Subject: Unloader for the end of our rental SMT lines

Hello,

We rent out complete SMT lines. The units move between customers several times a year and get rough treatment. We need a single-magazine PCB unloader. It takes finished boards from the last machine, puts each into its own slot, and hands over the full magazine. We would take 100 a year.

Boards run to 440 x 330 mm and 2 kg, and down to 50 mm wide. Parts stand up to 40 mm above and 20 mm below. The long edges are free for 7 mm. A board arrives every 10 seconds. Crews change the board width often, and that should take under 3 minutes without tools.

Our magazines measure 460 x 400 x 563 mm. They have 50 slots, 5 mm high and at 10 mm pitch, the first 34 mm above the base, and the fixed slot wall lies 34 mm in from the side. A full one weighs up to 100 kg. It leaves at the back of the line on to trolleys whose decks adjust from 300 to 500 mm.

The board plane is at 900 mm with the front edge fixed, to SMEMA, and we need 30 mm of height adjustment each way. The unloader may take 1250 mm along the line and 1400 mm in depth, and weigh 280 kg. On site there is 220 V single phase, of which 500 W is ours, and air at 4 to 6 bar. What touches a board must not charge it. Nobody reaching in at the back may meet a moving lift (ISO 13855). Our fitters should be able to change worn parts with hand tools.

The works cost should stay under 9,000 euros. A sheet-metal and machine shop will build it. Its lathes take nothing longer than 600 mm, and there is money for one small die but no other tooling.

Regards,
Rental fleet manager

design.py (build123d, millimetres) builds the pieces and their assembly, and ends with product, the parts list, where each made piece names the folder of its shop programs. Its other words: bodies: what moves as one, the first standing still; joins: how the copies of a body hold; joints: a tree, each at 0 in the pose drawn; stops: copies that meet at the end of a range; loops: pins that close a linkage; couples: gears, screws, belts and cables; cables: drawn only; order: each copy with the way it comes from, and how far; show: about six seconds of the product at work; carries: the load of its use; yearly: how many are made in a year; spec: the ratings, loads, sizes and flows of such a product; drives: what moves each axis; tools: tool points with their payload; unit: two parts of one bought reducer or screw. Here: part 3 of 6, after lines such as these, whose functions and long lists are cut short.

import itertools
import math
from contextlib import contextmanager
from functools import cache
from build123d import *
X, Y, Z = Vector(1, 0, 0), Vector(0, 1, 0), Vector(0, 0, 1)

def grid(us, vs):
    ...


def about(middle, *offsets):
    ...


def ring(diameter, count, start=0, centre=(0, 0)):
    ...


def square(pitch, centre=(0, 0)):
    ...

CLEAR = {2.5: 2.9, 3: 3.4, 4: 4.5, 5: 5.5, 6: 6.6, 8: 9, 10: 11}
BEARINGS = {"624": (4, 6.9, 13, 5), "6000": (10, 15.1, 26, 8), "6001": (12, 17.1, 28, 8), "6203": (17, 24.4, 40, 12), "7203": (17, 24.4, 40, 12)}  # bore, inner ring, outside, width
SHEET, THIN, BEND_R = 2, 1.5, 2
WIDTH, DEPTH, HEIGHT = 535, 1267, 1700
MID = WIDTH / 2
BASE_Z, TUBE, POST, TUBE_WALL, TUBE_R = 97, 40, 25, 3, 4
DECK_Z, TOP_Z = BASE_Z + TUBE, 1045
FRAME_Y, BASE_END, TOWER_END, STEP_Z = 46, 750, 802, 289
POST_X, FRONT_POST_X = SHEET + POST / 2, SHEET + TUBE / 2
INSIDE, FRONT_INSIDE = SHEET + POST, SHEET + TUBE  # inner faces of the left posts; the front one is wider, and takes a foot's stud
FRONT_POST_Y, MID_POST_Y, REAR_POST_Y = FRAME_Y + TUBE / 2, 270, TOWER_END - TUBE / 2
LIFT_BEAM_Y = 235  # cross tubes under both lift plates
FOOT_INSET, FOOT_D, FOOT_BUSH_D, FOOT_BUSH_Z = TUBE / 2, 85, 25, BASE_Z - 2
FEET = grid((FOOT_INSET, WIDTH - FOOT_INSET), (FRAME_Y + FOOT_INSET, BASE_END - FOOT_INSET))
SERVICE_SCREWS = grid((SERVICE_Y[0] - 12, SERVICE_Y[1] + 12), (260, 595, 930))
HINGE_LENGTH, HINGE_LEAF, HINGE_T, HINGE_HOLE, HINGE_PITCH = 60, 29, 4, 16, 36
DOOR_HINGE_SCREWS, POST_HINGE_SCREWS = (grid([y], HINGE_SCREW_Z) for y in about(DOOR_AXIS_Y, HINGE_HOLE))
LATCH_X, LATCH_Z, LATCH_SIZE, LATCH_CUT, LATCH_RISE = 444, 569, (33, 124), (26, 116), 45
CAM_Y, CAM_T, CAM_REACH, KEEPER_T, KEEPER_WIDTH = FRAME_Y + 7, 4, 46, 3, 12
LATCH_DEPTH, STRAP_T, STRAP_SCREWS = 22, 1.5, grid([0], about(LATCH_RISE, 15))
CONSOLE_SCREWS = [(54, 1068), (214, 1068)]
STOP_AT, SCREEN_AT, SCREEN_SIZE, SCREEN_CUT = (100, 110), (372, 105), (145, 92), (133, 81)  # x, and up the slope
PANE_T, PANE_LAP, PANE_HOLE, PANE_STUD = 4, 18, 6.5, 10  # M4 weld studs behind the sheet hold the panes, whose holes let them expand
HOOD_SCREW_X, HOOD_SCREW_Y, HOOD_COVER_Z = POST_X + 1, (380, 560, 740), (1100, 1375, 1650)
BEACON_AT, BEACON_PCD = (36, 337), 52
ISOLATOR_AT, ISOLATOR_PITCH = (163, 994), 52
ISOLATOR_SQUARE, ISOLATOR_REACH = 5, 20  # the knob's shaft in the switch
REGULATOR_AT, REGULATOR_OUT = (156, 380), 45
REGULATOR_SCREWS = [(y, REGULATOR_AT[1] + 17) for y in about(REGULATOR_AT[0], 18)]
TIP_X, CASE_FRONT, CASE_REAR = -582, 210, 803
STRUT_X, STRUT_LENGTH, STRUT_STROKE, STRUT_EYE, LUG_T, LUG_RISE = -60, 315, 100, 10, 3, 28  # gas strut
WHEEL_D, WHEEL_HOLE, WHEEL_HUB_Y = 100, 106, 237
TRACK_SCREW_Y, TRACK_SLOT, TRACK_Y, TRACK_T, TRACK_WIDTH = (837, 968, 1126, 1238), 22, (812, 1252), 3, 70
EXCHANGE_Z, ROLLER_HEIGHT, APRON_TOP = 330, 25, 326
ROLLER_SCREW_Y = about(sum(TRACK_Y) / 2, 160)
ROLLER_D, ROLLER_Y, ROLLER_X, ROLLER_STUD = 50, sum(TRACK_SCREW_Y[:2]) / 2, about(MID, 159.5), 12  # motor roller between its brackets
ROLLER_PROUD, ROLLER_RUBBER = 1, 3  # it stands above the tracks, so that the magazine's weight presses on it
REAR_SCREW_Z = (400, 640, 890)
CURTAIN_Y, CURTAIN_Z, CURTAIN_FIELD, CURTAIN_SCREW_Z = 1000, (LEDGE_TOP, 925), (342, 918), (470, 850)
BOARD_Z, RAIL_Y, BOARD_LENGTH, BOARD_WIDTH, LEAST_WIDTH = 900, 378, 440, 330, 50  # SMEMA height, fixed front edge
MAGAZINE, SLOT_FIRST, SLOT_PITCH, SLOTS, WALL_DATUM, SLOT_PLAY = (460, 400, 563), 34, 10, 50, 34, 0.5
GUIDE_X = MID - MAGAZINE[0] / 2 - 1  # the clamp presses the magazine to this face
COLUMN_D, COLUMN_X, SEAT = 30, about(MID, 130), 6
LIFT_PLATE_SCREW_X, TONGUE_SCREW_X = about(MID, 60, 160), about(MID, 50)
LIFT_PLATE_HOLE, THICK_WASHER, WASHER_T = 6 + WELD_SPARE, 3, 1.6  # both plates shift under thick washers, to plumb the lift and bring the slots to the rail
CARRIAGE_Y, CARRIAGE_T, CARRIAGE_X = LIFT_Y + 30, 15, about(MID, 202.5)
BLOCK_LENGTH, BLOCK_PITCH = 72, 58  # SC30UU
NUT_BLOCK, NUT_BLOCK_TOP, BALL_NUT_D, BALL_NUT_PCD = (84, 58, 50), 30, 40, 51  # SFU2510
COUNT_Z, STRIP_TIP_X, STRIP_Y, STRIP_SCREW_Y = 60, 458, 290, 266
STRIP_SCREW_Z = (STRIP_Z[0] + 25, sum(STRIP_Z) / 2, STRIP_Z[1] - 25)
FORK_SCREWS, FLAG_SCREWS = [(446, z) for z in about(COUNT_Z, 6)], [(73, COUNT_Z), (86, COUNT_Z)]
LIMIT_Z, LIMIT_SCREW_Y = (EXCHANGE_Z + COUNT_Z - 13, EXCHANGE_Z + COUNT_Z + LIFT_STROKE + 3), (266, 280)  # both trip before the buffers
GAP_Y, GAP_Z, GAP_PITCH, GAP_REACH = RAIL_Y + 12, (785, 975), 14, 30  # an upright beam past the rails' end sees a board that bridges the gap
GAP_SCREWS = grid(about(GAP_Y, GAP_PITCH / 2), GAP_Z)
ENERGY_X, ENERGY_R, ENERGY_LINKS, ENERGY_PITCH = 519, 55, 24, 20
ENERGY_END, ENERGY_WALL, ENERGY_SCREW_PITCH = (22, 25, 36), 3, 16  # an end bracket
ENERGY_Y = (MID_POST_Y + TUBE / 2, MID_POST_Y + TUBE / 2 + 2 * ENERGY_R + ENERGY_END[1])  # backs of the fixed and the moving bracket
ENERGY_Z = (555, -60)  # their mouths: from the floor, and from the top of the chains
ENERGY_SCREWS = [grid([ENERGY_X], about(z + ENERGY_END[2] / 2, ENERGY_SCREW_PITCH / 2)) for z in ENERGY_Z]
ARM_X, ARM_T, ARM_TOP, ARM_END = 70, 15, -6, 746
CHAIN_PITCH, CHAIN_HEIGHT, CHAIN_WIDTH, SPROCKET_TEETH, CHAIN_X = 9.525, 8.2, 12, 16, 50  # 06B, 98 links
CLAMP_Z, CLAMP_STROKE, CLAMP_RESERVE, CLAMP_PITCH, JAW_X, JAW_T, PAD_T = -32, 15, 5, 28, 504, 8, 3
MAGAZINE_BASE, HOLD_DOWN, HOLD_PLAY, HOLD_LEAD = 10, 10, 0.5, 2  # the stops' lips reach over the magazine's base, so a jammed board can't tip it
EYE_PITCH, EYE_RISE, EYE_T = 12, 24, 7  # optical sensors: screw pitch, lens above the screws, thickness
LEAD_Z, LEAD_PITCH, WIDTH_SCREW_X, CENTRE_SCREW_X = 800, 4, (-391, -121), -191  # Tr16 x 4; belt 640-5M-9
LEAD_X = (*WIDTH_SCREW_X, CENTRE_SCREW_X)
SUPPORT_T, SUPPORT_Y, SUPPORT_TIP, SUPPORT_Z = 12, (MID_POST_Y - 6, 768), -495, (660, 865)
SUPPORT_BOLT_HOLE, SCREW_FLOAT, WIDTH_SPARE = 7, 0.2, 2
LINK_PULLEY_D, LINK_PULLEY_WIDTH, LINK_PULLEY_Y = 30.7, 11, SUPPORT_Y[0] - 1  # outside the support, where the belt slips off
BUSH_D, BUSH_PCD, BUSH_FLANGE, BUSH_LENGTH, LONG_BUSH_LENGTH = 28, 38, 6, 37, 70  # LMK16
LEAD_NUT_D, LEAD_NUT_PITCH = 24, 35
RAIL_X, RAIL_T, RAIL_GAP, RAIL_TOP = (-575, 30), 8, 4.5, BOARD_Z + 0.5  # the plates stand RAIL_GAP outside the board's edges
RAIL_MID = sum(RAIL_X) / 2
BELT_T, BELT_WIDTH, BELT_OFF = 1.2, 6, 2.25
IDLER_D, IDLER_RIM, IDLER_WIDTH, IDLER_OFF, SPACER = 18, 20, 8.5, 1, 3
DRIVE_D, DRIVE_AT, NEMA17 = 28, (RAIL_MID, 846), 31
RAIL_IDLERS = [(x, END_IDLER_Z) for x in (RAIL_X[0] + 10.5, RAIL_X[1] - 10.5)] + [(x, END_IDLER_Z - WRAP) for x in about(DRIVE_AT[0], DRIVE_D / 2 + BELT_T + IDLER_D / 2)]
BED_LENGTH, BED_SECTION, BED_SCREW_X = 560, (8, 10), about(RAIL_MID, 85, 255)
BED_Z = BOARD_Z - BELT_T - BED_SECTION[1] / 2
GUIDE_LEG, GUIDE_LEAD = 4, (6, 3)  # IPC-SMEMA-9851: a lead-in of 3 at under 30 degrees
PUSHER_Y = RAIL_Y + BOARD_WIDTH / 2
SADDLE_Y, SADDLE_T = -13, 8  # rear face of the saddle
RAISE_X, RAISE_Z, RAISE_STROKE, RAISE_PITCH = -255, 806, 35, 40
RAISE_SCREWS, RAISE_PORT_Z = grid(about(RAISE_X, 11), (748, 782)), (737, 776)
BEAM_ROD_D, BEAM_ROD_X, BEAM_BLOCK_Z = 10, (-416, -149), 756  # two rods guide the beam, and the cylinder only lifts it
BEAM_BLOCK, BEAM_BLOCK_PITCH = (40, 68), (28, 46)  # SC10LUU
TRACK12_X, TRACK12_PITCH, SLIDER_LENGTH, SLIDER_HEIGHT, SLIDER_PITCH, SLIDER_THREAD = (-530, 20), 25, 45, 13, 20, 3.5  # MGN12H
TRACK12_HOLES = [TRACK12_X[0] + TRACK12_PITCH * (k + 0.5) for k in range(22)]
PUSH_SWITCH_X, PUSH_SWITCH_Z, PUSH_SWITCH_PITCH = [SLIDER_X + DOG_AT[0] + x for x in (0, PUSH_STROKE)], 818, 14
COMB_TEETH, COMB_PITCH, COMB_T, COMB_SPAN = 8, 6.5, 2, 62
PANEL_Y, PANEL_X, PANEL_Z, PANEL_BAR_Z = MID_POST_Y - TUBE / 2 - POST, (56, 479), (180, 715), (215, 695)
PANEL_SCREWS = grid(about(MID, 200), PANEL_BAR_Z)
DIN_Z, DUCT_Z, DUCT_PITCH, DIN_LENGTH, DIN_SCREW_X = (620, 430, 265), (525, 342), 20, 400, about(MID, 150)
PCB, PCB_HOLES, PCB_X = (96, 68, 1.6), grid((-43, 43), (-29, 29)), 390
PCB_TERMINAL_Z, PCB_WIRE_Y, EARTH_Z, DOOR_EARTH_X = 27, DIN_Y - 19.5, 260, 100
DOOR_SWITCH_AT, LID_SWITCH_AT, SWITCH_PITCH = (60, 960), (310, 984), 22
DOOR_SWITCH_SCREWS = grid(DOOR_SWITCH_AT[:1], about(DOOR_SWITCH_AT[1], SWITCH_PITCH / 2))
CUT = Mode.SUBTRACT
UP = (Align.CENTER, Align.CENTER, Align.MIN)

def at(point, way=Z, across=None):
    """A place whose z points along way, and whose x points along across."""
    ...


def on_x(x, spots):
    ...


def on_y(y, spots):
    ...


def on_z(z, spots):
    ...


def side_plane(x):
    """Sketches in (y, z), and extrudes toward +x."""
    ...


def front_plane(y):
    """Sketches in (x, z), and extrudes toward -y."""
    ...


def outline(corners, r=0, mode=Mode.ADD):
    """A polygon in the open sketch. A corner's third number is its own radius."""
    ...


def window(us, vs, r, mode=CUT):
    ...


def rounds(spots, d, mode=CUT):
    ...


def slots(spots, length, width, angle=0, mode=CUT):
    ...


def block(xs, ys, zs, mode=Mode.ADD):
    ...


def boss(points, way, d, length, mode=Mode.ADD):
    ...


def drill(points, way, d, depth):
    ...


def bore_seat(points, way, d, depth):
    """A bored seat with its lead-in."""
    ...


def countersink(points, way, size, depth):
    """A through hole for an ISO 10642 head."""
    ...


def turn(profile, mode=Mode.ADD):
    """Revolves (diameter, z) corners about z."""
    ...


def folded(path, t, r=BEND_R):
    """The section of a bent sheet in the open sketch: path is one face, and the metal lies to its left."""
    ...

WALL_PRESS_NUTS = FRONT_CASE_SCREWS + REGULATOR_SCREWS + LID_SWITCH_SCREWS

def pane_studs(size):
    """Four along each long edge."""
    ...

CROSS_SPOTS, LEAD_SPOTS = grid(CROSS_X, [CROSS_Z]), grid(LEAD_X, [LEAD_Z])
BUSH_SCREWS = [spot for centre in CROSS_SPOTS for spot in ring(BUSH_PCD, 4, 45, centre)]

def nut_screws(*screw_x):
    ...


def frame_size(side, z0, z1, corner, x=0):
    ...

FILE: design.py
def make_ball_nut():
    with BuildPart() as part:
        with BuildSketch():
            Circle(31)
            Rectangle(62, 48, mode=Mode.INTERSECT)
            rounds(ring(BALL_NUT_PCD, 4, 45), CLEAR[6])
        extrude(amount=10)
        turn([(0, 0), (BALL_NUT_D - 0.03, 0), (BALL_NUT_D - 0.03, -74), (BALL_NUT_D - 2, -75), (0, -75)])
        drill([(0, 0, 10)], -Z, 25.06, 85)
    return part.part


def make_lock_nut():
    with BuildPart() as part:
        turn([(17, 0), (23, 0), (23, 2), (28, 3), (28, 12), (17, 12)])
        with PolarLocations(14, 4), Locations((0, 0, 8)):
            Box(4, 4, 12, mode=CUT)
    return part.part


def bush_bore(d, z0, z1):
    """A ball bush's bore, with the lead-in of its seals."""
    bore_seat([(0, 0, z0)], Z, d, z1 - z0)
    bore_seat([(0, 0, z1)], -Z, d, z1 - z0)


def make_bush_block():
    """SC30UU; the shaft lies on z, the seat at y = 30."""
    with BuildPart() as part:
        with BuildSketch():
            outline([(39, 30), (-39, 30), (-39, 8), (-33, 2), (-33, -18), (-20, -29.5), (20, -29.5), (33, -18), (33, 2), (39, 8)], 1)
        extrude(amount=BLOCK_LENGTH / 2, both=True)
        bush_bore(COLUMN_D + 0.04, *about(0, BLOCK_LENGTH / 2))
        drill(on_y(30, square(BLOCK_PITCH)), -Y, 8, 18)
    return part.part


BEAM_BLOCK_THREADS = on_y(SADDLE_Y, grid(*(about(0, pitch / 2) for pitch in BEAM_BLOCK_PITCH)))


def make_beam_block():
    """SC10LUU; the rod lies on z, the seat on the saddle."""
    half, length = BEAM_BLOCK[0] / 2, BEAM_BLOCK[1]
    with BuildPart() as part:
        with BuildSketch():
            outline([(-half, SADDLE_Y), (half, SADDLE_Y), (half, 8), (11, 8), (7, 13), (-7, 13), (-11, 8), (-half, 8)], 1)
        extrude(amount=length / 2, both=True)
        bush_bore(BEAM_ROD_D + 0.03, *about(0, length / 2))
        drill(BEAM_BLOCK_THREADS, Y, 5, 12)
    return part.part


def make_flange_bush(bore, d, length, pcd, side):
    """LMK; the flange stands on z = 0, the body runs down from it."""
    end = BUSH_FLANGE - length
    with BuildPart() as part:
        with BuildSketch():
            RectangleRounded(side, side, 5)
            rounds(ring(pcd, 4, 45), CLEAR[4])
        extrude(amount=BUSH_FLANGE)
        turn([(0, 0), (d, 0), (d, end + 1), (d - 2, end), (0, end)])
        bush_bore(bore + 0.03, end, BUSH_FLANGE)
    return part.part


WHEEL_HUB, WHEEL_FLAT = 14, 1


def make_lead_screw():
    """Rolled Tr16 x 4, with machined ends; z is the machine's y."""
    front, rear, end = SUPPORT_Y[0] + SUPPORT_T, SUPPORT_Y[1] - SCREW_FLOAT, WHEEL_HUB_Y + 0.5
    with BuildPart() as part:
        turn([(0, end), (9, end), (10, end + 0.5), (10, front), (12, front), (12, front + 4), (16, front + 6), (16, rear - 6), (12, rear - 4), (12, rear), (10, rear), (10, rear + 8.5), (9, rear + 9), (0, rear + 9)])
        block((5 - WHEEL_FLAT, 6), (-6, 6), (end, WHEEL_HUB_Y + WHEEL_HUB), CUT)
        block((5 - WHEEL_FLAT, 6), (-6, 6), about(LINK_PULLEY_Y - LINK_PULLEY_WIDTH / 2, 3), CUT)
        drill([(0, 0, end)], Z, 4, 12)
    return part.part


def make_lead_nut():
    with BuildPart() as part:
        with BuildSketch():
            SlotOverall(46, 26)
            rounds(grid(about(0, LEAD_NUT_PITCH / 2), [0]), CLEAR[4])
        extrude(amount=BUSH_FLANGE)
        boss([(0, 0, 0)], -Z, LEAD_NUT_D, 22)
        drill([(0, 0, BUSH_FLANGE)], -Z, 16.1, 28)
    return part.part


def make_handwheel():
    """Dished disc wheel with a D-bore; z = 0 is the hub's face, and +z points into the housing."""
    rim = CASE_FRONT + 1 - WHEEL_HUB_Y
    with BuildPart() as part:
        turn([(0, 0), (26, 0, 2), (30, 5), (50, 5, 3), (52, -6, 2), (70, -8, 3), (76, rim, 3), (WHEEL_D, rim, 6), (WHEEL_D, rim + 18, 6), (62, 11, 8), (30, 12), (28, WHEEL_HUB), (0, WHEEL_HUB)])
        with BuildSketch():
            Circle(5.02)
            window((5.02 - WHEEL_FLAT, 8), (-6, 6), 0.5)
        extrude(amount=WHEEL_HUB, mode=CUT)
    return part.part


def make_profile_rail():
    """MGN12; it stands on z = 0, and x is the machine's."""
    with BuildPart() as part:
        with BuildSketch(side_plane(TRACK12_X[0])):
            outline([(-6, 0), (6, 0), (6, 4.5), (5, 5.5), (6, 6.5), (6, 8), (-6, 8), (-6, 6.5), (-5, 5.5), (-6, 4.5)])
        extrude(amount=TRACK12_X[1] - TRACK12_X[0])
        drill(on_z(8, grid(TRACK12_HOLES, [0])), -Z, 3.5, 8)
        drill(on_z(8, grid(TRACK12_HOLES, [0])), -Z, 6, 4.5)
    return part.part


def make_slider():
    with BuildPart() as part:
        with BuildSketch(side_plane(0)):
            outline([(-13.5, 3), (-6.03, 3), (-6.03, 4.5), (-5.05, 5.5), (-6.03, 6.5), (-6.03, 8.03), (6.03, 8.03), (6.03, 6.5), (5.05, 5.5), (6.03, 4.5), (6.03, 3), (13.5, 3), (13.5, SLIDER_HEIGHT), (-13.5, SLIDER_HEIGHT)])
        extrude(amount=SLIDER_LENGTH / 2, both=True)
        drill(on_z(SLIDER_HEIGHT, square(SLIDER_PITCH)), -Z, 3, SLIDER_THREAD)
    return part.part


ROLLER_PITCH, ROLLER_CORE = 40, ROLLER_D - 2 * ROLLER_RUBBER


def make_roller_track():
    half, lip = (TRACK_Y[1] - TRACK_Y[0]) / 2 - 8, GUIDE_X - CHAIN_X - 1
    with BuildPart() as part:
        with BuildSketch(front_plane(half)):
            outline([(lip - 2, 0), (14, 0), (14, 19), (12, 19), (12, 2), (lip, 2), (lip, ROLLER_HEIGHT + 10), (lip - 2, ROLLER_HEIGHT + 10)])
        extrude(amount=2 * half)
        axles = grid([ROLLER_PITCH * (k + 0.5) for k in range(-5, 5)], [ROLLER_HEIGHT - 11])
        boss(on_x(lip, axles), X, 4, 12 - lip)
        boss(on_x(-11, axles), X, 22, 21)
        drill(on_z(0, grid([0], [y - sum(TRACK_Y) / 2 for y in ROLLER_SCREW_Y])), Z, CLEAR[5], 2)
    return part.part


def make_roller_spindle():
    """The fixed part of the motor roller; z is the machine's x."""
    left, right = ROLLER_X
    with BuildPart() as part:
        turn([(0, left - 12), (ROLLER_STUD, left - 12), (ROLLER_STUD, left), (18, left), (18, left + 10), (40, left + 10), (40, right - 10), (18, right - 10), (18, right),
              (ROLLER_STUD, right), (ROLLER_STUD, right + 12), (0, right + 12)])
    return part.part


def make_roller_tube():
    left, right = ROLLER_X
    with BuildPart() as part:
        turn([(18.06, left + 4), (ROLLER_CORE, left + 4), (ROLLER_CORE, right - 4), (18.06, right - 4), (18.06, right - 9.95), (41, right - 9.95), (41, left + 9.95), (18.06, left + 9.95)])
    return part.part


def make_roller_sleeve():
    left, right = ROLLER_X
    with BuildPart() as part:
        turn([(ROLLER_CORE, left + 4), (ROLLER_D, left + 4, 1), (ROLLER_D, right - 4, 1), (ROLLER_CORE, right - 4)])
    return part.part


# ================================================================ bought: pneumatics
CLAMP_BODY, CLAMP_ROD, CLAMP_PORTS = 47, JAW_X - (WIDTH - ARM_X - ARM_T), (-8, -37)
REED, REED_LENGTH = 4, 20  # a reed switch lies in a slot of the barrel, beside each end of the piston's travel
CLAMP_REEDS = [(-6, 18, -36), (6, 18, -21)]  # their cable ends


def reed_slots(reeds, z0, z1):
    for x, y, _ in reeds:
        block(about(x, REED / 2), about(y, REED / 2), (z0, z1), CUT)


def make_reed_switch():
    with BuildPart() as part:
        Box(REED, REED, REED_LENGTH, align=UP)
    return part.part


def make_clamp_barrel():
    """Compact cylinder of 25 bore; its face is z = 0."""
    with BuildPart() as part:
        frame_size(40, -CLAMP_BODY, 0, 5)
        drill([(0, 0, -6)], -Z, 25, CLAMP_STROKE + CLAMP_RESERVE + 10)
        drill([(0, 0, 0)], -Z, 12.06, 6)
        drill(on_z(0, square(CLAMP_PITCH)), -Z, CLEAR[5], CLAMP_BODY)
        reed_slots(CLAMP_REEDS, -CLAMP_BODY, 0)
        boss([(0, -20, z) for z in CLAMP_PORTS], -Y, 10, 12)  # throttles with push-in fittings
    return part.part


def make_clamp_rod():
    """As when it clamps: the magazine stops it short of the barrel's end."""
    piston = -6 - CLAMP_STROKE
    with BuildPart() as part:
        turn([(0, piston - 10), (24.94, piston - 10), (24.94, piston), (12, piston), (12, CLAMP_ROD), (0, CLAMP_ROD)])
        drill([(0, 0, CLAMP_ROD)], -Z, 6, 14)
    return part.part


RAISE_TOP, RAISE_BODY, RAISE_WIDTH = -12, 66, 34  # from the top of its plate
RAISE_REEDS = [(-4, 11, -67), (4, 11, -67 + RAISE_STROKE)]


def make_raise_barrel():
    """Compact cylinder of 12 bore."""
    with BuildPart() as part:
        with BuildSketch(Plane.XY.offset(RAISE_TOP)):
            RectangleRounded(RAISE_WIDTH, -2 * SADDLE_Y, 2)
        extrude(amount=-RAISE_BODY)
        drill([(0, 0, RAISE_TOP)], -Z, 6.06, 6)
        drill([(0, 0, RAISE_TOP - 6)], -Z, 12, RAISE_STROKE + 8)
        drill([(x - RAISE_X, SADDLE_Y, z - RAISE_Z) for x, z in RAISE_SCREWS], Y, CLEAR[4], -2 * SADDLE_Y)
        reed_slots(RAISE_REEDS, RAISE_TOP - RAISE_BODY, RAISE_TOP)
        boss([(RAISE_WIDTH / 2, 0, z - RAISE_Z) for z in RAISE_PORT_Z], X, 9, 20)  # throttles with push-in elbows
    return part.part


def make_raise_table():
    piston = RAISE_TOP - 6 - RAISE_STROKE
    with BuildPart() as part:
        with BuildSketch():
            RectangleRounded(56, 22, 2)
        extrude(amount=-10)
        turn([(0, -10), (6, -10), (6, piston), (11.94, piston), (11.94, piston - 8), (0, piston - 8)])
        drill(on_z(0, grid(about(0, RAISE_PITCH / 2), [0])), -Z, 4, 9)
    return part.part


def make_regulator():
    """Filter-regulator with its gauge toward -x; z = 0 is the top of its bracket's shelf."""
    with BuildPart() as part:
        frame_size(38, -48, -2, 9)
        turn([(0, -2), (28, -2), (28, 15), (27, 15), (25, 45, 4), (0, 45)])
        boss([(0, -23, -22)], Y, 22, 46)
        drill([(0, -23, -22)], Y, 11, 9)
        boss([(0, 0, -22)], -X, 16, 26)
        boss([(-26, 0, -22)], -X, 42, 26)
        drill([(-52, 0, -22)], X, 37, 1.5)
        boss([(0, 0, -48)], -Z, 30, 6)
        boss([(0, 0, -48)], -Z, 8, 10)
        boss([(0, 0, -58)], -Z, 24, 3)
    return part.part


def make_regulator_bowl():
    with BuildPart() as part:
        turn([(35, -48), (35, -96, 10), (10, -104), (8, -112), (0, -112), (0, -101), (30, -94, 8), (30, -48)])
    return part.part


def make_regulator_ring():
    with BuildPart() as part:
        with BuildSketch():
            Circle(19)
            Circle(14, mode=CUT)
            rounds(ring(39, 12), 3)
        extrude(amount=8)
    return part.part


def make_regulator_bracket():
    with BuildPart() as part:
        with BuildSketch(front_plane(24)):
            folded([(-19, -2), (REGULATOR_OUT, -2), (REGULATOR_OUT, 24)], 2)
        extrude(amount=48)
        with BuildSketch(Plane.XY.offset(-2)):
            Circle(19)
            outline([(0, -19), (14, -24), (REGULATOR_OUT, -24), (REGULATOR_OUT, 24), (14, 24), (0, 19)])
        extrude(amount=26, mode=Mode.INTERSECT)
        drill([(0, 0, 0)], -Z, 28, 2)
        drill([(REGULATOR_OUT, y - REGULATOR_AT[0], z - REGULATOR_AT[1]) for y, z in REGULATOR_SCREWS], -X, CLEAR[4], 2)
    return part.part


# ================================================================ bought: door and lid fittings
def make_hinge_leaf(side, stop=0):
    """The pin lies on z and the seat at x = HINGE_T. Side 1 is the fixed leaf, with the pin and any stop at that opening angle."""
    half, third = HINGE_LENGTH / 2, HINGE_LENGTH / 6
    knuckles = [(-half, -third), (third, half)] if side > 0 else [(0.1 - third, third - 0.1)]
    with BuildPart() as part:
        with BuildSketch(side_plane(0)):
            outline([(side * (HINGE_T + 0.3), -half), (side * HINGE_LEAF, -half, 4), (side * HINGE_LEAF, half, 4), (side * (HINGE_T + 0.3), half)])
        extrude(amount=HINGE_T)
        for z0, z1 in knuckles:
            block((0, HINGE_T), (0, side * (HINGE_T + 1)), (z0, z1))
            boss([(0, 0, z0)], Z, 2 * HINGE_T - 0.1, z1 - z0)
        if stop:
            face = Vector(0, -10).rotate(Axis.Z, -stop)
            with BuildSketch(Plane.XY.offset(third)):
                outline([(0, 0), (0, 10), (face.X * 0.7, 8), (face.X, face.Y)])
            extrude(amount=half - third)
        boss([(0, 0, -half)], Z, 4 if side > 0 else 4.06, HINGE_LENGTH, Mode.ADD if side > 0 else CUT)
        countersink(on_x(0, grid([side * HINGE_HOLE], about(0, HINGE_PITCH / 2))), X, 4, HINGE_T)
    return part.part


def strut_eye():
    """An eye about x at the origin, with a neck up to z = 20."""
    half = STRUT_EYE / 2 - 0.2
    boss([(-half, 0, 0)], X, 16, 2 * half)
    boss([(0, 0, 0)], Z, 9, 20)
    drill([(-half - 1, 0, 0)], X, 8.1, 2 * half + 2)


def make_strut_tube():
    with BuildPart() as part:
        strut_eye()
        turn([(0, 20), (15, 20, 2), (15, STRUT_STROKE + 45, 1), (6.06, STRUT_STROKE + 45), (6.06, STRUT_STROKE + 31), (13, STRUT_STROKE + 31), (13, 25), (0, 25)])
    return part.part


def make_strut_rod():
    end = STRUT_LENGTH - STRUT_STROKE - 25
    with BuildPart() as part:
        strut_eye()
        turn([(0, 20), (6, 20), (6, end - 6), (12.94, end - 6), (12.94, end), (0, end)])
    return part.part

def make_latch_body():
    """Flush quarter-turn latch; the spindle lies on z, the door's face at z = 0, +z points inward."""
    with BuildPart() as part:
        with BuildSketch():
            slots([(0, LATCH_RISE)], LATCH_SIZE[1], LATCH_SIZE[0], 90, Mode.ADD)
        extrude(amount=-2.5)
        chamfer(part.edges().group_by(Axis.Z)[0], 1.5)
        with BuildSketch():
            slots([(0, LATCH_RISE)], LATCH_CUT[1], LATCH_CUT[0], 90, Mode.ADD)
        extrude(amount=LATCH_DEPTH)
        drill([(0, 0, -2.5)], Z, 12.06, 25)
        block((4, 10), (-8, -2), (LATCH_DEPTH, LATCH_DEPTH + 5))  # the spindle's lug turns between these two
        block((-8, -2), (4, 10), (LATCH_DEPTH, LATCH_DEPTH + 5))
        drill([(0, 0, LATCH_DEPTH)], Z, 12.4, 5)
        drill([(0, 0, -2.5)], Z, 16.2, 2.5)
        drill(on_z(LATCH_DEPTH, STRAP_SCREWS), -Z, 4, 10)
    return part.part


def make_latch_strap():
    """Its legs press the door against the latch's rim."""
    half = LATCH_CUT[0] / 2 + 1
    with BuildPart() as part:
        block(about(0, half + STRAP_T), about(LATCH_RISE, 25), (SHEET, LATCH_DEPTH + STRAP_T))
        block(about(0, half), about(LATCH_RISE, 25), (SHEET, LATCH_DEPTH), CUT)
        drill(on_z(LATCH_DEPTH, STRAP_SCREWS), Z, CLEAR[4], STRAP_T)
    return part.part


def make_latch_spindle():
    with BuildPart() as part:
        turn([(0, -2.5), (16, -2.5), (16, 0), (12, 0), (12, CAM_Y), (0, CAM_Y)])
        block((0, 10), (-2, 2), (LATCH_DEPTH + 0.05, LATCH_DEPTH + 5))
        block((-4, 4), (-4, 4), (CAM_Y, CAM_Y + CAM_T - 0.2))
        block((-5, 5), (-0.8, 0.8), (-2.5, -1), CUT)
        drill([(0, 0, CAM_Y + CAM_T)], -Z, 4, 12)
    return part.part


# ================================================================ bought: operator's controls
def make_stop_button():
    with BuildPart() as part:
        turn([(0, -16), (22, -16), (22, 1), (30, 1), (30, 19), (40, 22), (40, 30, 3), (20, 33, 20), (0, 33)])
    return part.part


def make_stop_contacts():
    with BuildPart() as part:
        boss([(0, 0, 0)], -Z, 32, 16)
        block((-15, 15), (-20, 20), (-48, -16))
        drill([(0, 0, 0)], -Z, 22, 15.5)
    return part.part


def make_screen():
    with BuildPart() as part:
        with BuildSketch():
            RectangleRounded(*SCREEN_SIZE, 3)
        extrude(amount=5)
        chamfer(part.edges().group_by(Axis.Z)[-1], 1)
        with BuildSketch():
            RectangleRounded(*SCREEN_CUT, 1)
        extrude(amount=-34)
        block((-55, 55), (-32, 32), (4.5, 5), CUT)
        for side in (-1, 1):
            edge = side * SCREEN_CUT[1] / 2
            with BuildSketch(side_plane(-45)) as barb:
                outline([(edge - side, -THIN), (edge + 0.7 * side, -THIN), (edge + 0.7 * side, -2.5), (edge - side, -12)])
            extrude(barb.sketch, amount=90, dir=X)
    return part.part


def make_isolator_plate():
    with BuildPart() as part:
        frame_size(64, 0, 10, 4)
        drill([(0, 0, 0)], Z, 8.1, 10)
        drill([(0, 0, 0)], Z, 14.2, 2.1)
        drill(on_z(0, grid(about(0, ISOLATOR_PITCH / 2), [0])), Z, 4, 8.5)
    return part.part


def make_isolator_knob():
    with BuildPart() as part:
        turn([(0, 0.2), (14, 0.2), (14, 2), (8, 2), (8, 10), (58, 10), (55, 32, 2), (49, 32), (46, 18), (0, 18)])
        block(*[about(0, ISOLATOR_SQUARE / 2)] * 2, (-SHEET - ISOLATOR_REACH, 1))
        block((-25, 25), (-5, 5), (17, 34))
    return part.part


def make_isolator_switch():
    with BuildPart() as part:
        block((-32, 32), (-22, 22), (0, 4))
        block((-19, 19), (-23, 23), (4, 58))
        block(*[about(0, ISOLATOR_SQUARE / 2 + 0.1)] * 2, (0, ISOLATOR_REACH + 2), CUT)  # the square socket of its rotor
        drill(on_z(0, grid(about(0, ISOLATOR_PITCH / 2), [0])), Z, CLEAR[4], 4)
    return part.part


BEACON_D, LAMP_Z, LAMP_HEIGHT = 45, 310, 54


def make_beacon_pole():
    with BuildPart() as part:
        turn([(10, -4), (13.6, -4), (13.6, 0), (68, 0), (68, 5, 1), (28, 5, 2), (24, 52), (18, 54), (18, 230), (24, 232), (24, 240), (30, 242), (30, 250), (BEACON_D, 254, 4), (BEACON_D, LAMP_Z), (0, LAMP_Z), (0, 270), (10, 270)])
        drill(on_z(0, ring(BEACON_PCD, 3, 90)), Z, CLEAR[4], 5)
    return part.part


def make_lamp():
    """A ribbed lens."""
    ribs = [corner for z in range(9, LAMP_HEIGHT - 5, 9) for corner in ((BEACON_D, z - 0.8), (BEACON_D - 1.2, z), (BEACON_D, z + 0.8))]
    with BuildPart() as part:
        turn([(0, 0), (BEACON_D, 0), *ribs, (BEACON_D, LAMP_HEIGHT), (0, LAMP_HEIGHT)])
    return part.part


def make_beacon_cap():
    with BuildPart() as part:
        turn([(0, 0), (BEACON_D, 0), (BEACON_D, 8, 3), (0, 8)])
    return part.part


def make_socket(d, depth, pins):
    """A round panel socket with a thin rim outside the wall; +z points inward."""
    with BuildPart() as part:
        turn([(0, SHEET + depth), (d - 3, SHEET + depth), (d - 3, 12), (d, 12), (d, 0), (d + 3, 0), (d + 3, -1), (d - 3, -1), (d - 3, 10), (0, 10)])
        boss(on_z(10, ring(d / 2, pins)), -Z, 1.6, 7)
    return part.part


def make_earth_stud():
    """With its lugs, washer and nut"""
    with BuildPart() as part:
        turn([(0, 0), (14, 0), (14, 1.5), (11, 1.5), (11, 3), (5, 3), (5, 10), (0, 10)])
        with BuildSketch(Plane.XY.offset(3)):
            RegularPolygon(4, 6, major_radius=False)
        extrude(amount=3.5)
    return part.part


def make_cable_comb():
    with BuildPart() as part:
        with BuildSketch():
            window(about(0, COMB_SPAN / 2 + 4), (-6, 6), 1, Mode.ADD)
            with Locations((0, -16)), GridLocations(COMB_PITCH, 0, COMB_TEETH, 1):
                Rectangle(3, 24)
            with Locations((0, -27)), GridLocations(COMB_PITCH, 0, COMB_TEETH, 1):
                Rectangle(5, 2)
            rounds(grid(about(0, COMB_SPAN / 2), [0]), CLEAR[3])
        extrude(amount=COMB_T)
    return part.part


def make_energy_end():
    """An end bracket of the energy chain: its back lies on y = 0, its mouth on z = 0, and the lines are tied into it."""
    width, height, length = ENERGY_END
    with BuildPart() as part:
        block(about(0, width / 2), (0, height), (0, length))
        block(about(0, width / 2 - ENERGY_WALL), (ENERGY_WALL, height), (0, length), CUT)
        drill(on_y(0, grid([0], about(length / 2, ENERGY_SCREW_PITCH / 2))), Y, CLEAR[3], ENERGY_WALL)
    return part.part


def make_grommet(length, width):
    with BuildPart() as part:
        for z0, z1, grow in ((-1.5, 0, 3), (0, SHEET, 0), (SHEET, SHEET + 1.5, 3)):
            with BuildSketch(Plane.XY.offset(z0)):
                for size, mode in ((grow, Mode.ADD), (-3, CUT)):
                    if length > width:
                        SlotOverall(length + size, width + size, 90, mode=mode)
                    else:
                        Circle((width + size) / 2, mode=mode)
            extrude(amount=z1 - z0)
    return part.part


# ================================================================ bought: sensors
def sensor(xs, ys, height, spots, d, sunk=0):
    """A block that is screwed down on z = 0."""
    with BuildPart() as part:
        with BuildSketch():
            window(xs, ys, 1.5, Mode.ADD)
            rounds(spots, d)
        extrude(amount=height)
        if sunk:
            drill(on_z(height, spots), -Z, 1.85 * d, sunk)
    return part.part


def make_diffuse_sensor():
    """It looks along +y."""
    with BuildPart() as part:
        add(sensor((-10, 10), (-7, EYE_RISE - 1), EYE_T, grid(about(0, EYE_PITCH / 2), [0]), 3))
        boss([(x, EYE_RISE - 1, EYE_T / 2) for x in (-4, 4)], Y, 4, 1)
    return part.part


GAP_THREADS = on_z(0, grid(about(0, GAP_PITCH / 2), [0]))


def make_gap_eye():
    """It stands off the wall along z, and looks along +y from its far end."""
    with BuildPart() as part:
        block((-11, 11), (-7, 7), (0, GAP_REACH))
        boss([(0, 7, GAP_REACH - 2.5)], Y, 4, 1)
        drill(GAP_THREADS, Z, 3, 8)
    return part.part


def make_limit_switch():
    return sensor((-7, CARRIAGE_Y - SHEET - 2 - LIMIT_SCREW_Y[0]), (-9, 9), 18, [(y - LIMIT_SCREW_Y[0], 0) for y in LIMIT_SCREW_Y], CLEAR[3], 4)


def make_push_switch():
    return sensor((-13, 13), (-5, 6), 8, grid(about(0, PUSH_SWITCH_PITCH / 2), [0]), CLEAR[3], 3)


def make_guard_switch():
    return sensor((-18, 18), (-12, 12), 13, grid(about(0, SWITCH_PITCH / 2), [0]), CLEAR[4], 5)


def make_guard_magnet():
    with BuildPart() as part:
        with BuildSketch():
            RectangleRounded(36, 13, 1.5)
        extrude(amount=41)
    return part.part


CURTAIN_MID = sum(CURTAIN_Z) / 2
CURTAIN_THREADS = [(0, z - CURTAIN_MID, 0) for z in CURTAIN_SCREW_Z]


def make_light_curtain():
    with BuildPart() as part:
        block((-14, 14), [z - CURTAIN_MID for z in CURTAIN_Z], (0, 26))
        block((-7, 7), [z - CURTAIN_MID for z in CURTAIN_FIELD], (25.5, 26), CUT)
        drill(CURTAIN_THREADS, Z, 4, 8)
    return part.part


def make_fork_sensor():
    with BuildPart() as part:
        block((440, 468), (278, CARRIAGE_Y), about(COUNT_Z, 12))
        block((STRIP_TIP_X - 4, 468), (STRIP_Y - 3, STRIP_Y + THIN + 3), about(COUNT_Z, 12), CUT)
        drill(on_y(CARRIAGE_Y, FORK_SCREWS), -Y, 3, 8)
    return part.part


# ================================================================ bought: cabinet
def make_din_rail():
    """TS35 x 7.5; its flanges lie at y = 0, its back at +y."""
    with BuildPart() as part:
        with BuildSketch(side_plane(0)):
            outline([(0, -17.5), (1, -17.5), (1, -13.5), (7.5, -13.5), (7.5, 13.5), (1, 13.5), (1, 17.5), (0, 17.5), (0, 12.5), (6.5, 12.5), (6.5, -12.5), (0, -12.5)])
        extrude(amount=DIN_LENGTH / 2, both=True)
        drill(on_y(6.5, [(x - MID, 0) for x in DIN_SCREW_X]), Y, CLEAR[4], 1)
    return part.part


def make_duct():
    with BuildPart() as part:
        block(about(0, DIN_LENGTH / 2), (-50, 0), (-20, 20))
        block(about(0, DIN_LENGTH / 2), (-50, -2), (-18, 18), CUT)
        with Locations((0, -30, 0)), GridLocations(DUCT_PITCH, 0, 19, 1):
            Box(9, 44, 40, mode=CUT)
        drill(on_y(0, [(x - MID, 0) for x in DIN_SCREW_X]), -Y, CLEAR[4], 2)
    return part.part


def din_foot(width):
    """Two catches that spring over the flanges of a TS35 rail."""
    for side in (-1, 1):
        with BuildSketch(side_plane(0)) as catch:
            outline([(y, side * z) for y, z in ((0, 17.5), (1, 17.5), (1, 16.8), (1.6, 16.8), (4, 18.2), (4, 19), (0, 19))])
        extrude(catch.sketch, amount=width / 2, both=True)


def make_din_module(width, height, depth, poles):
    """A case on a rail clip, with a row of terminals on a step at top and bottom."""
    step = height / 2 - 14
    with BuildPart() as part:
        with BuildSketch(side_plane(0)):
            outline([(0, -height / 2), (0, height / 2), (20 - depth, height / 2), (20 - depth, step), (-depth, step, 2), (-depth, -step, 2), (20 - depth, -step), (20 - depth, -height / 2)])
        extrude(amount=width / 2, both=True)
        din_foot(width)
        drill(on_y(20 - depth, grid([width * ((k + 0.5) / poles - 0.5) for k in range(poles)], about(0, step + 7))), Y, 4.5, 4)
        block(about(0, width / 2 - 4), (-depth, 0.6 - depth), about(0, step / 2), CUT)
    return part.part


CARRIER_HEIGHT = 14


def make_board_carrier():
    with BuildPart() as part:
        block(about(0, PCB[0] / 2 + 2), (-6, 0), about(0, PCB[1] / 2 + 2))
        din_foot(PCB[0])
        boss(on_y(-6, PCB_HOLES), -Y, 6.5, CARRIER_HEIGHT - 6)
        drill(on_y(-CARRIER_HEIGHT, PCB_HOLES), Y, 3, 9)
    return part.part


# ================================================================ the work: a magazine and a board
def make_magazine_frame():
    length, width, height = MAGAZINE
    with BuildPart() as part:
        with BuildSketch(Plane.XY, Plane.XY.offset(height - MAGAZINE_BASE)):
            window((0, length), (0, width), 8, Mode.ADD)
            for ys in ((65, width / 2 - 25), (width / 2 + 25, width - 65)):
                window((130, length - 130), ys, 15)
        extrude(amount=MAGAZINE_BASE)
        with BuildSketch(Plane.XY.offset(MAGAZINE_BASE)):
            with Locations(*grid((18, length - 18), (15, width - 15))):
                RectangleRounded(22, 22, 3)
        extrude(amount=height - 2 * MAGAZINE_BASE)
    return part.part


def make_magazine_wall():
    """The floors of its slots lie at y = 0, their ribs toward +y."""
    length, _, height = MAGAZINE
    with BuildPart() as part:
        with BuildSketch(side_plane(0)):
            floors = [SLOT_FIRST + k * SLOT_PITCH for k in range(SLOTS)]
            outline([(-5, 10), (3, 10), *[corner for z in floors for corner in ((3, z), (0, z), (0, z + 5), (3, z + 5))], (3, height - 10), (-5, height - 10)])
        extrude(amount=length / 2 - 2, both=True)
    return part.part


def make_work_board():
    with BuildPart() as part:
        with BuildSketch():
            RectangleRounded(BOARD_LENGTH, BOARD_WIDTH - 0.6, 3)
        extrude(amount=1.6)
        with Locations((0, 0, 1.6)), GridLocations(100, 95, 4, 3):
            Box(28, 28, 2.4, align=UP)
    return part.part


# ================================================================ where each copy sits, in the order of assembly
PLACES, BODIES, JOINS, HINGES, COUPLES = {}, {"frame": []}, [], [], []
BENCHES = [("frame", [])]  # the open group is the last: its body and its steps
HOME = Location()
SCREW_KINDS = {"Cap screw": "ISO4762", "Button screw": "ISO7380", "Countersunk screw": "ISO10642", "Set screw": "ISO4026"}


def copies(name, places, body=None):
    places = places if isinstance(places, list) else [places]
    first = len(PLACES.setdefault(name, []))
    PLACES[name] += places
    names = [f"{name}-{first + k + 1}" for k in range(len(places))]
    BODIES.setdefault(body or BENCHES[-1][0], []).extend(names)
    return names


def step(names, comes_from=None, travel=60, then=(), **words):
    """The way in is given backward, from the place outward; then holds the further moves."""
    if then:
        words["path"] = [list(move) for move in (comes_from * travel, *then)]
    elif comes_from:
        words.update({"from": list(comes_from), "travel": travel})
    BENCHES[-1][1].append({"put": list(names), **words})
    return names


def put(name, places, comes_from=None, travel=60, body=None, **words):
    return step(copies(name, places, body), comes_from, travel, **words)


def screws(kind, size, length, points, head, body=None, **words):
    """A set of screws whose heads look toward head."""
    return put(f"{kind} screw M{size}x{length}", [at(point, head) for point in points], head, length + 2, body, **words)


def set_screw(size, length, hub, z, reach, body=None):
    """Bears at the radius reach, along +x of the hub's place."""
    spot = hub * at((reach + length, 0, z), X)
    return put(f"Set screw M{size}x{length}", spot, spot.z_axis.direction, length + 6, body)


@contextmanager
def group(name, comes_from, travel, body=None, **words):
    """What is built aside first, and then brought in as one."""
    BENCHES.append((body or BENCHES[-1][0], []))
    yield
    steps = BENCHES.pop()[1]
    BENCHES[-1][1].append({"group": name, "steps": steps})
    step([f"@{name}"], comes_from, travel, **words)


def join(how, ones, others):
    JOINS.extend([one, other, how] for one in ones for other in others)


def with_nuts(name, place, points, back, comes_from=None, travel=60):
    """A sheet whose press nuts are set first; they stand at these points, toward back."""
    with group(f"{name.lower()} {len(PLACES.get(name, [])) + 1}", comes_from, travel):
        sheet = put(name, place)
        press_nuts(sheet, points, back)
    return sheet


def press_nuts(sheet, points, back):
    join("press", sheet, put("Press nut M4", [at(point, back) for point in points], back, 5))


def rivet_nuts(tubes, size, points, outward):
    join("crimp", tubes, put(f"Rivet nut M{size}", [at(point, outward) for point in points], outward, 18))


def washered(length, points, head):
    """M6 cap screws on thick washers, where the hole is a slot or has play for setting."""
    put("Wide washer M6", [at(point, head) for point in points], head, 10)
    screws("Cap", 6, length, [Vector(point) + head * THICK_WASHER for point in points], head)


def pane_fixing(sheet, seat, size):
    """Welds the studs to a sheet whose inner face is the seat's z = 0, and gives the places of their nuts."""
    studs = [seat * at((x, y, 0), -Z) for x, y in pane_studs(size)]
    join("weld", put("Weld stud", studs, studs[0].z_axis.direction, 15), sheet)
    return [stud * Pos(0, 0, PANE_T - THIN) for stud in studs]


def stop_button(seat):
    normal = seat.z_axis.direction
    put("Stop legend", seat, normal, 10)
    put("Stop button", seat, normal, 25)
    put("Stop contacts", seat * Pos(0, 0, -THIN), -normal, 25)


def bearing(number, place, comes_from, inner_body, outer_body, travel=30):
    inner, outer = copies(f"Bearing {number} inner", place, inner_body), copies(f"Bearing {number} outer", place, outer_body)
    step(inner + outer, comes_from, travel)
    return inner, outer


def hinge(name, on, point, axis, **words):
    HINGES.append({"name": name, "type": "hinge", "on": on, "moves": name, "at": list(point), "axis": list(axis), **words})


def placed(name, piece):
    return [place * piece for place in PLACES[name]]


# ---------------------------------------------------------------- 1: the welded frame on its feet
# Weldments are coated after their last weld, before rivet nuts, panes and fittings go in. Set screws take a drop of thread locker.
# The left mid and rear posts are drilled after welding, in one jig that locates on the left wall.
SIDES = (("left", -X), ("right", X))


def sided(x, outward):
    """x as given on the left, or its mirror image on the right."""
    return MID + outward.X * (MID - x)


base = put("Base side", [at((x, FRAME_Y, BASE_Z + TUBE / 2), Y) for x in (TUBE / 2, WIDTH - TUBE / 2)])
join("weld", base, put("Base cross", [at((TUBE, y, BASE_Z + TUBE / 2), X) for y in (FRONT_POST_Y, BASE_END - TUBE / 2)], Z))
base_beam = put("Base lift beam", at((TUBE, LIFT_BEAM_Y, BASE_Z + TUBE / 2), X), Z)
join("weld", base, base_beam + put("Front pan", HOME, Z) + put("Rear pan", HOME, Z))
bushes = put("Foot bush", [at(point) for point in on_z(FOOT_BUSH_Z, FEET)], Z)
join("weld", base[:1], bushes[:2])
join("weld", base[1:], bushes[2:])
rails, posts = [], {}
for (side, outward), tube_below in zip(SIDES, base):
    x, wide_x = sided(POST_X, outward), sided(FRONT_POST_X, outward)
    posts[side] = put(f"Front post {side}", at((wide_x, FRONT_POST_Y, DECK_Z)), Z) + put(f"Mid post {side}", at((x, MID_POST_Y, DECK_Z)), Z)
    sill = put("Sill", at((wide_x, MID_POST_Y + TUBE / 2, DECK_Z + TUBE / 2), Y), Z)
    join("weld", [tube_below], posts[side] + sill)
    posts[side] += put(f"Rear post {side}", at((x, REAR_POST_Y, DECK_Z + TUBE)), Z)
    join("weld", sill, posts[side][1:])
    rails += put("Top rail", at((x, FRAME_Y + TUBE, TOP_Z - POST / 2), Y), Z)
    join("weld", rails[-1:], posts[side][1:])
top_cross = put("Top cross", at((SHEET, FRONT_POST_Y, TOP_Z - TUBE / 2), X), Z)
join("weld", top_cross, rails + [posts["left"][0], posts["right"][0]])
top_beam = put("Top lift beam", at((INSIDE, LIFT_BEAM_Y, TOP_Z - TUBE / 2), X), Z)
join("weld", rails, top_beam + put("Top tie", at((INSIDE, REAR_POST_Y, TOP_Z - TUBE / 2), X), Z))
panel_bars = put("Panel bar", [at((INSIDE - 15, PANEL_Y + POST / 2, z), X) for z in PANEL_BAR_Z], -Y)
join("weld", [posts["left"][1], posts["right"][1]], panel_bars)
SPINDLE_Z = LATCH_Z + LATCH_RISE
join("weld", posts["right"][:1], put("Latch keeper", at((WIDTH - FRONT_INSIDE, CAM_Y, SPINDLE_Z)), -X))
join("weld", posts["left"][:1], put("Earth stud", at((FRONT_INSIDE, FRONT_POST_Y, EARTH_Z), X), X, 20))
for (side, outward), rail in zip(SIDES, rails):
    tab = with_nuts("Console tab", Pos(sided(1.5 * SHEET, outward) - SHEET / 2, 0, 0), on_x(sided(2 * SHEET, outward), CONSOLE_SCREWS), -outward, Z)
    join("weld", tab, [rail] + top_cross)
wall = with_nuts("Left wall", HOME, on_x(SHEET, WALL_PRESS_NUTS), X, -X)
join("weld", wall, posts["left"])  # stitched from inside
join("weld", with_nuts("Right wall", HOME, on_x(WIDTH - SHEET, SERVICE_SCREWS), -X, X), posts["right"])
rivet_nuts(base_beam, 6, on_z(DECK_Z, grid(LIFT_PLATE_SCREW_X, [LIFT_BEAM_Y])), Z)
rivet_nuts(top_beam, 6, on_z(TOP_Z, grid(LIFT_PLATE_SCREW_X, [LIFT_BEAM_Y])), Z)
rivet_nuts(top_cross, 6, on_z(TOP_Z, grid(TONGUE_SCREW_X, [FRONT_POST_Y])), Z)
rivet_nuts(posts["left"][:1], 4, on_x(SHEET, POST_HINGE_SCREWS), -X)
rivet_nuts(posts["right"][:1], 4, on_x(WIDTH - FRONT_INSIDE, DOOR_SWITCH_SCREWS), -X)
rivet_nuts(posts["right"][1:2], 4, on_x(WIDTH - INSIDE, grid([STRIP_SCREW_Y], STRIP_SCREW_Z)), -X)
for (side, outward), rail in zip(SIDES, rails):
    rivet_nuts([rail], 5, on_z(TOP_Z, grid([sided(POST_X, outward)], HOOD_SCREW_Y)), Z)
    rivet_nuts(posts[side][2:], 6, on_y(TOWER_END, grid([sided(POST_X, outward)], REAR_SCREW_Z)), Y)
for bar, z in zip(panel_bars, PANEL_BAR_Z):
    rivet_nuts([bar], 5, on_y(PANEL_Y, [spot for spot in PANEL_SCREWS if spot[1] == z]), -Y)
put("Energy chain end", at((ENERGY_X, ENERGY_Y[0], ENERGY_Z[0])), Y, 20, then=[-X * 100, Y * 550])
screws("Button", 3, 6, on_y(ENERGY_Y[0] + ENERGY_WALL, ENERGY_SCREWS[0]), Y, then=[Y * 30, -X * 100, Y * 550])
put("Gap sensor", [at((SHEET, GAP_Y, z), X, across) for z, across in zip(GAP_Z, (Y, -Y))], X, 30, then=[Y * 500])
screws("Button", 3, 8, on_x(0, GAP_SCREWS), -X)


def feet(spots):
    put("Lock nut M16", [at(point) for point in on_z(FOOT_BUSH_Z - 8, spots)], -Z, 20)
    put("Levelling foot", [at(point) for point in on_z(0, spots)], -Z, 60)


feet(FEET)

# ---------------------------------------------------------------- 2: the conveyor, built round its pusher, and bolted on while the tower is empty
PUSHER = Pos(0, PUSHER_Y, 0)
LEAD_BODIES = ("width wheel", "second width screw", "centring wheel")
LEAD_SCREWS = {}


def belt_run(name, on, y, inward, spots, pulley, belt):
    """Four idlers on the face at y, each on a shielded bearing, and the belt over them."""
    put("Idler spacer", [at(point, inward) for point in on_y(y, spots)], inward, 10)
    idlers = []
    for k, point in enumerate(on_y(y, spots), 1):
        body = f"{name} idler {k}"
        with group(body, inward, 20):
            idler = put("Idler", at(point, inward), body=body)
            join("press", idler, bearing("624", at(Vector(point) + inward * SPACER, inward), inward, on, body, 12)[1])
        hinge(body, on, point, Y)
        idlers.append((body, idler[0]))
    screws("Button", 4, 14, on_y(y + inward.Y * (SPACER + BEARINGS["624"][3]), spots), inward)
    loop = put(belt, at((0, y + max(inward.Y * BELT_OFF, inward.Y * (BELT_OFF + BELT_WIDTH)), 0), -Y), in_place="wound")
    # The wrap idlers run on the belt's back, and so turn the other way: "crossed"
    COUPLES.extend({"follows": body, "drive": name, "between": [idler, pulley[0]], "belt": loop[0], **({"crossed": True} if k > 1 else {})} for k, (body, idler) in enumerate(idlers))


def rail_fittings(name, on, y, inward):
    """Motor, pulley, belt, bed and guide of the rail whose plate has its inner face at y."""
    across, outer = Z.cross(inward), y - inward.Y * RAIL_T
    seat, hub = at((DRIVE_AT[0], outer, DRIVE_AT[1]), inward, across), at((DRIVE_AT[0], y, DRIVE_AT[1]), inward, across)
    step(copies("Belt motor", seat) + copies("Belt motor shaft", seat, name), -inward, 25)
    screws("Countersunk", 3, 12, on_y(y, square(NEMA17, DRIVE_AT)), inward)
    pulley = put("Drive pulley", hub, inward, 15, name)
    set_screw(3, 10, hub, IDLER_OFF + IDLER_WIDTH / 2, 2, name)
    put("Belt bed", at((RAIL_MID, y + inward.Y * BED_SECTION[0] / 2, BED_Z)), inward, 20)
    belt_run(name, on, y, inward, RAIL_IDLERS, pulley, "Edge belt")
    put("Rail guide", at((RAIL_MID, y + inward.Y * RAIL_GAP, BOARD_Z), Z, -across), Z, 30)
    screws("Cap", 4, 20, on_y(outer - inward.Y * GUIDE_LEG, grid(BED_SCREW_X, [BED_Z])), -inward)
    hinge(name, on, hub.position, Y)


def slides_on_shafts(bush, y, way, screw_x, bodies):
    """Ball bushes and lead nuts, with their flanges on the face at y."""
    put(bush, [at(point, way) for point in on_y(y, CROSS_SPOTS)], way, 75)
    for x, body in zip(screw_x, bodies):
        LEAD_SCREWS[body] = step(copies("Lead screw", at((x, 0, LEAD_Z), Y), body) + copies("Lead nut", at((x, y, LEAD_Z), way)), way, 320)
    screws("Cap", 4, 12, on_y(y + way.Y * BUSH_FLANGE, BUSH_SCREWS + nut_screws(*screw_x)), way)


def cable_comb(spot, y, holes):
    put("Cable comb", at((spot[0], y, spot[1]), -Y), -Y, 20)
    screws("Button", 3, 8, on_y(y - COMB_T, holes), -Y)


def support_bearings(plate, y, inward):
    for x, body in zip(LEAD_X, LEAD_BODIES):
        join("press", plate, bearing("6000", at((x, y, LEAD_Z), -inward), inward, body, "frame", 15)[1])
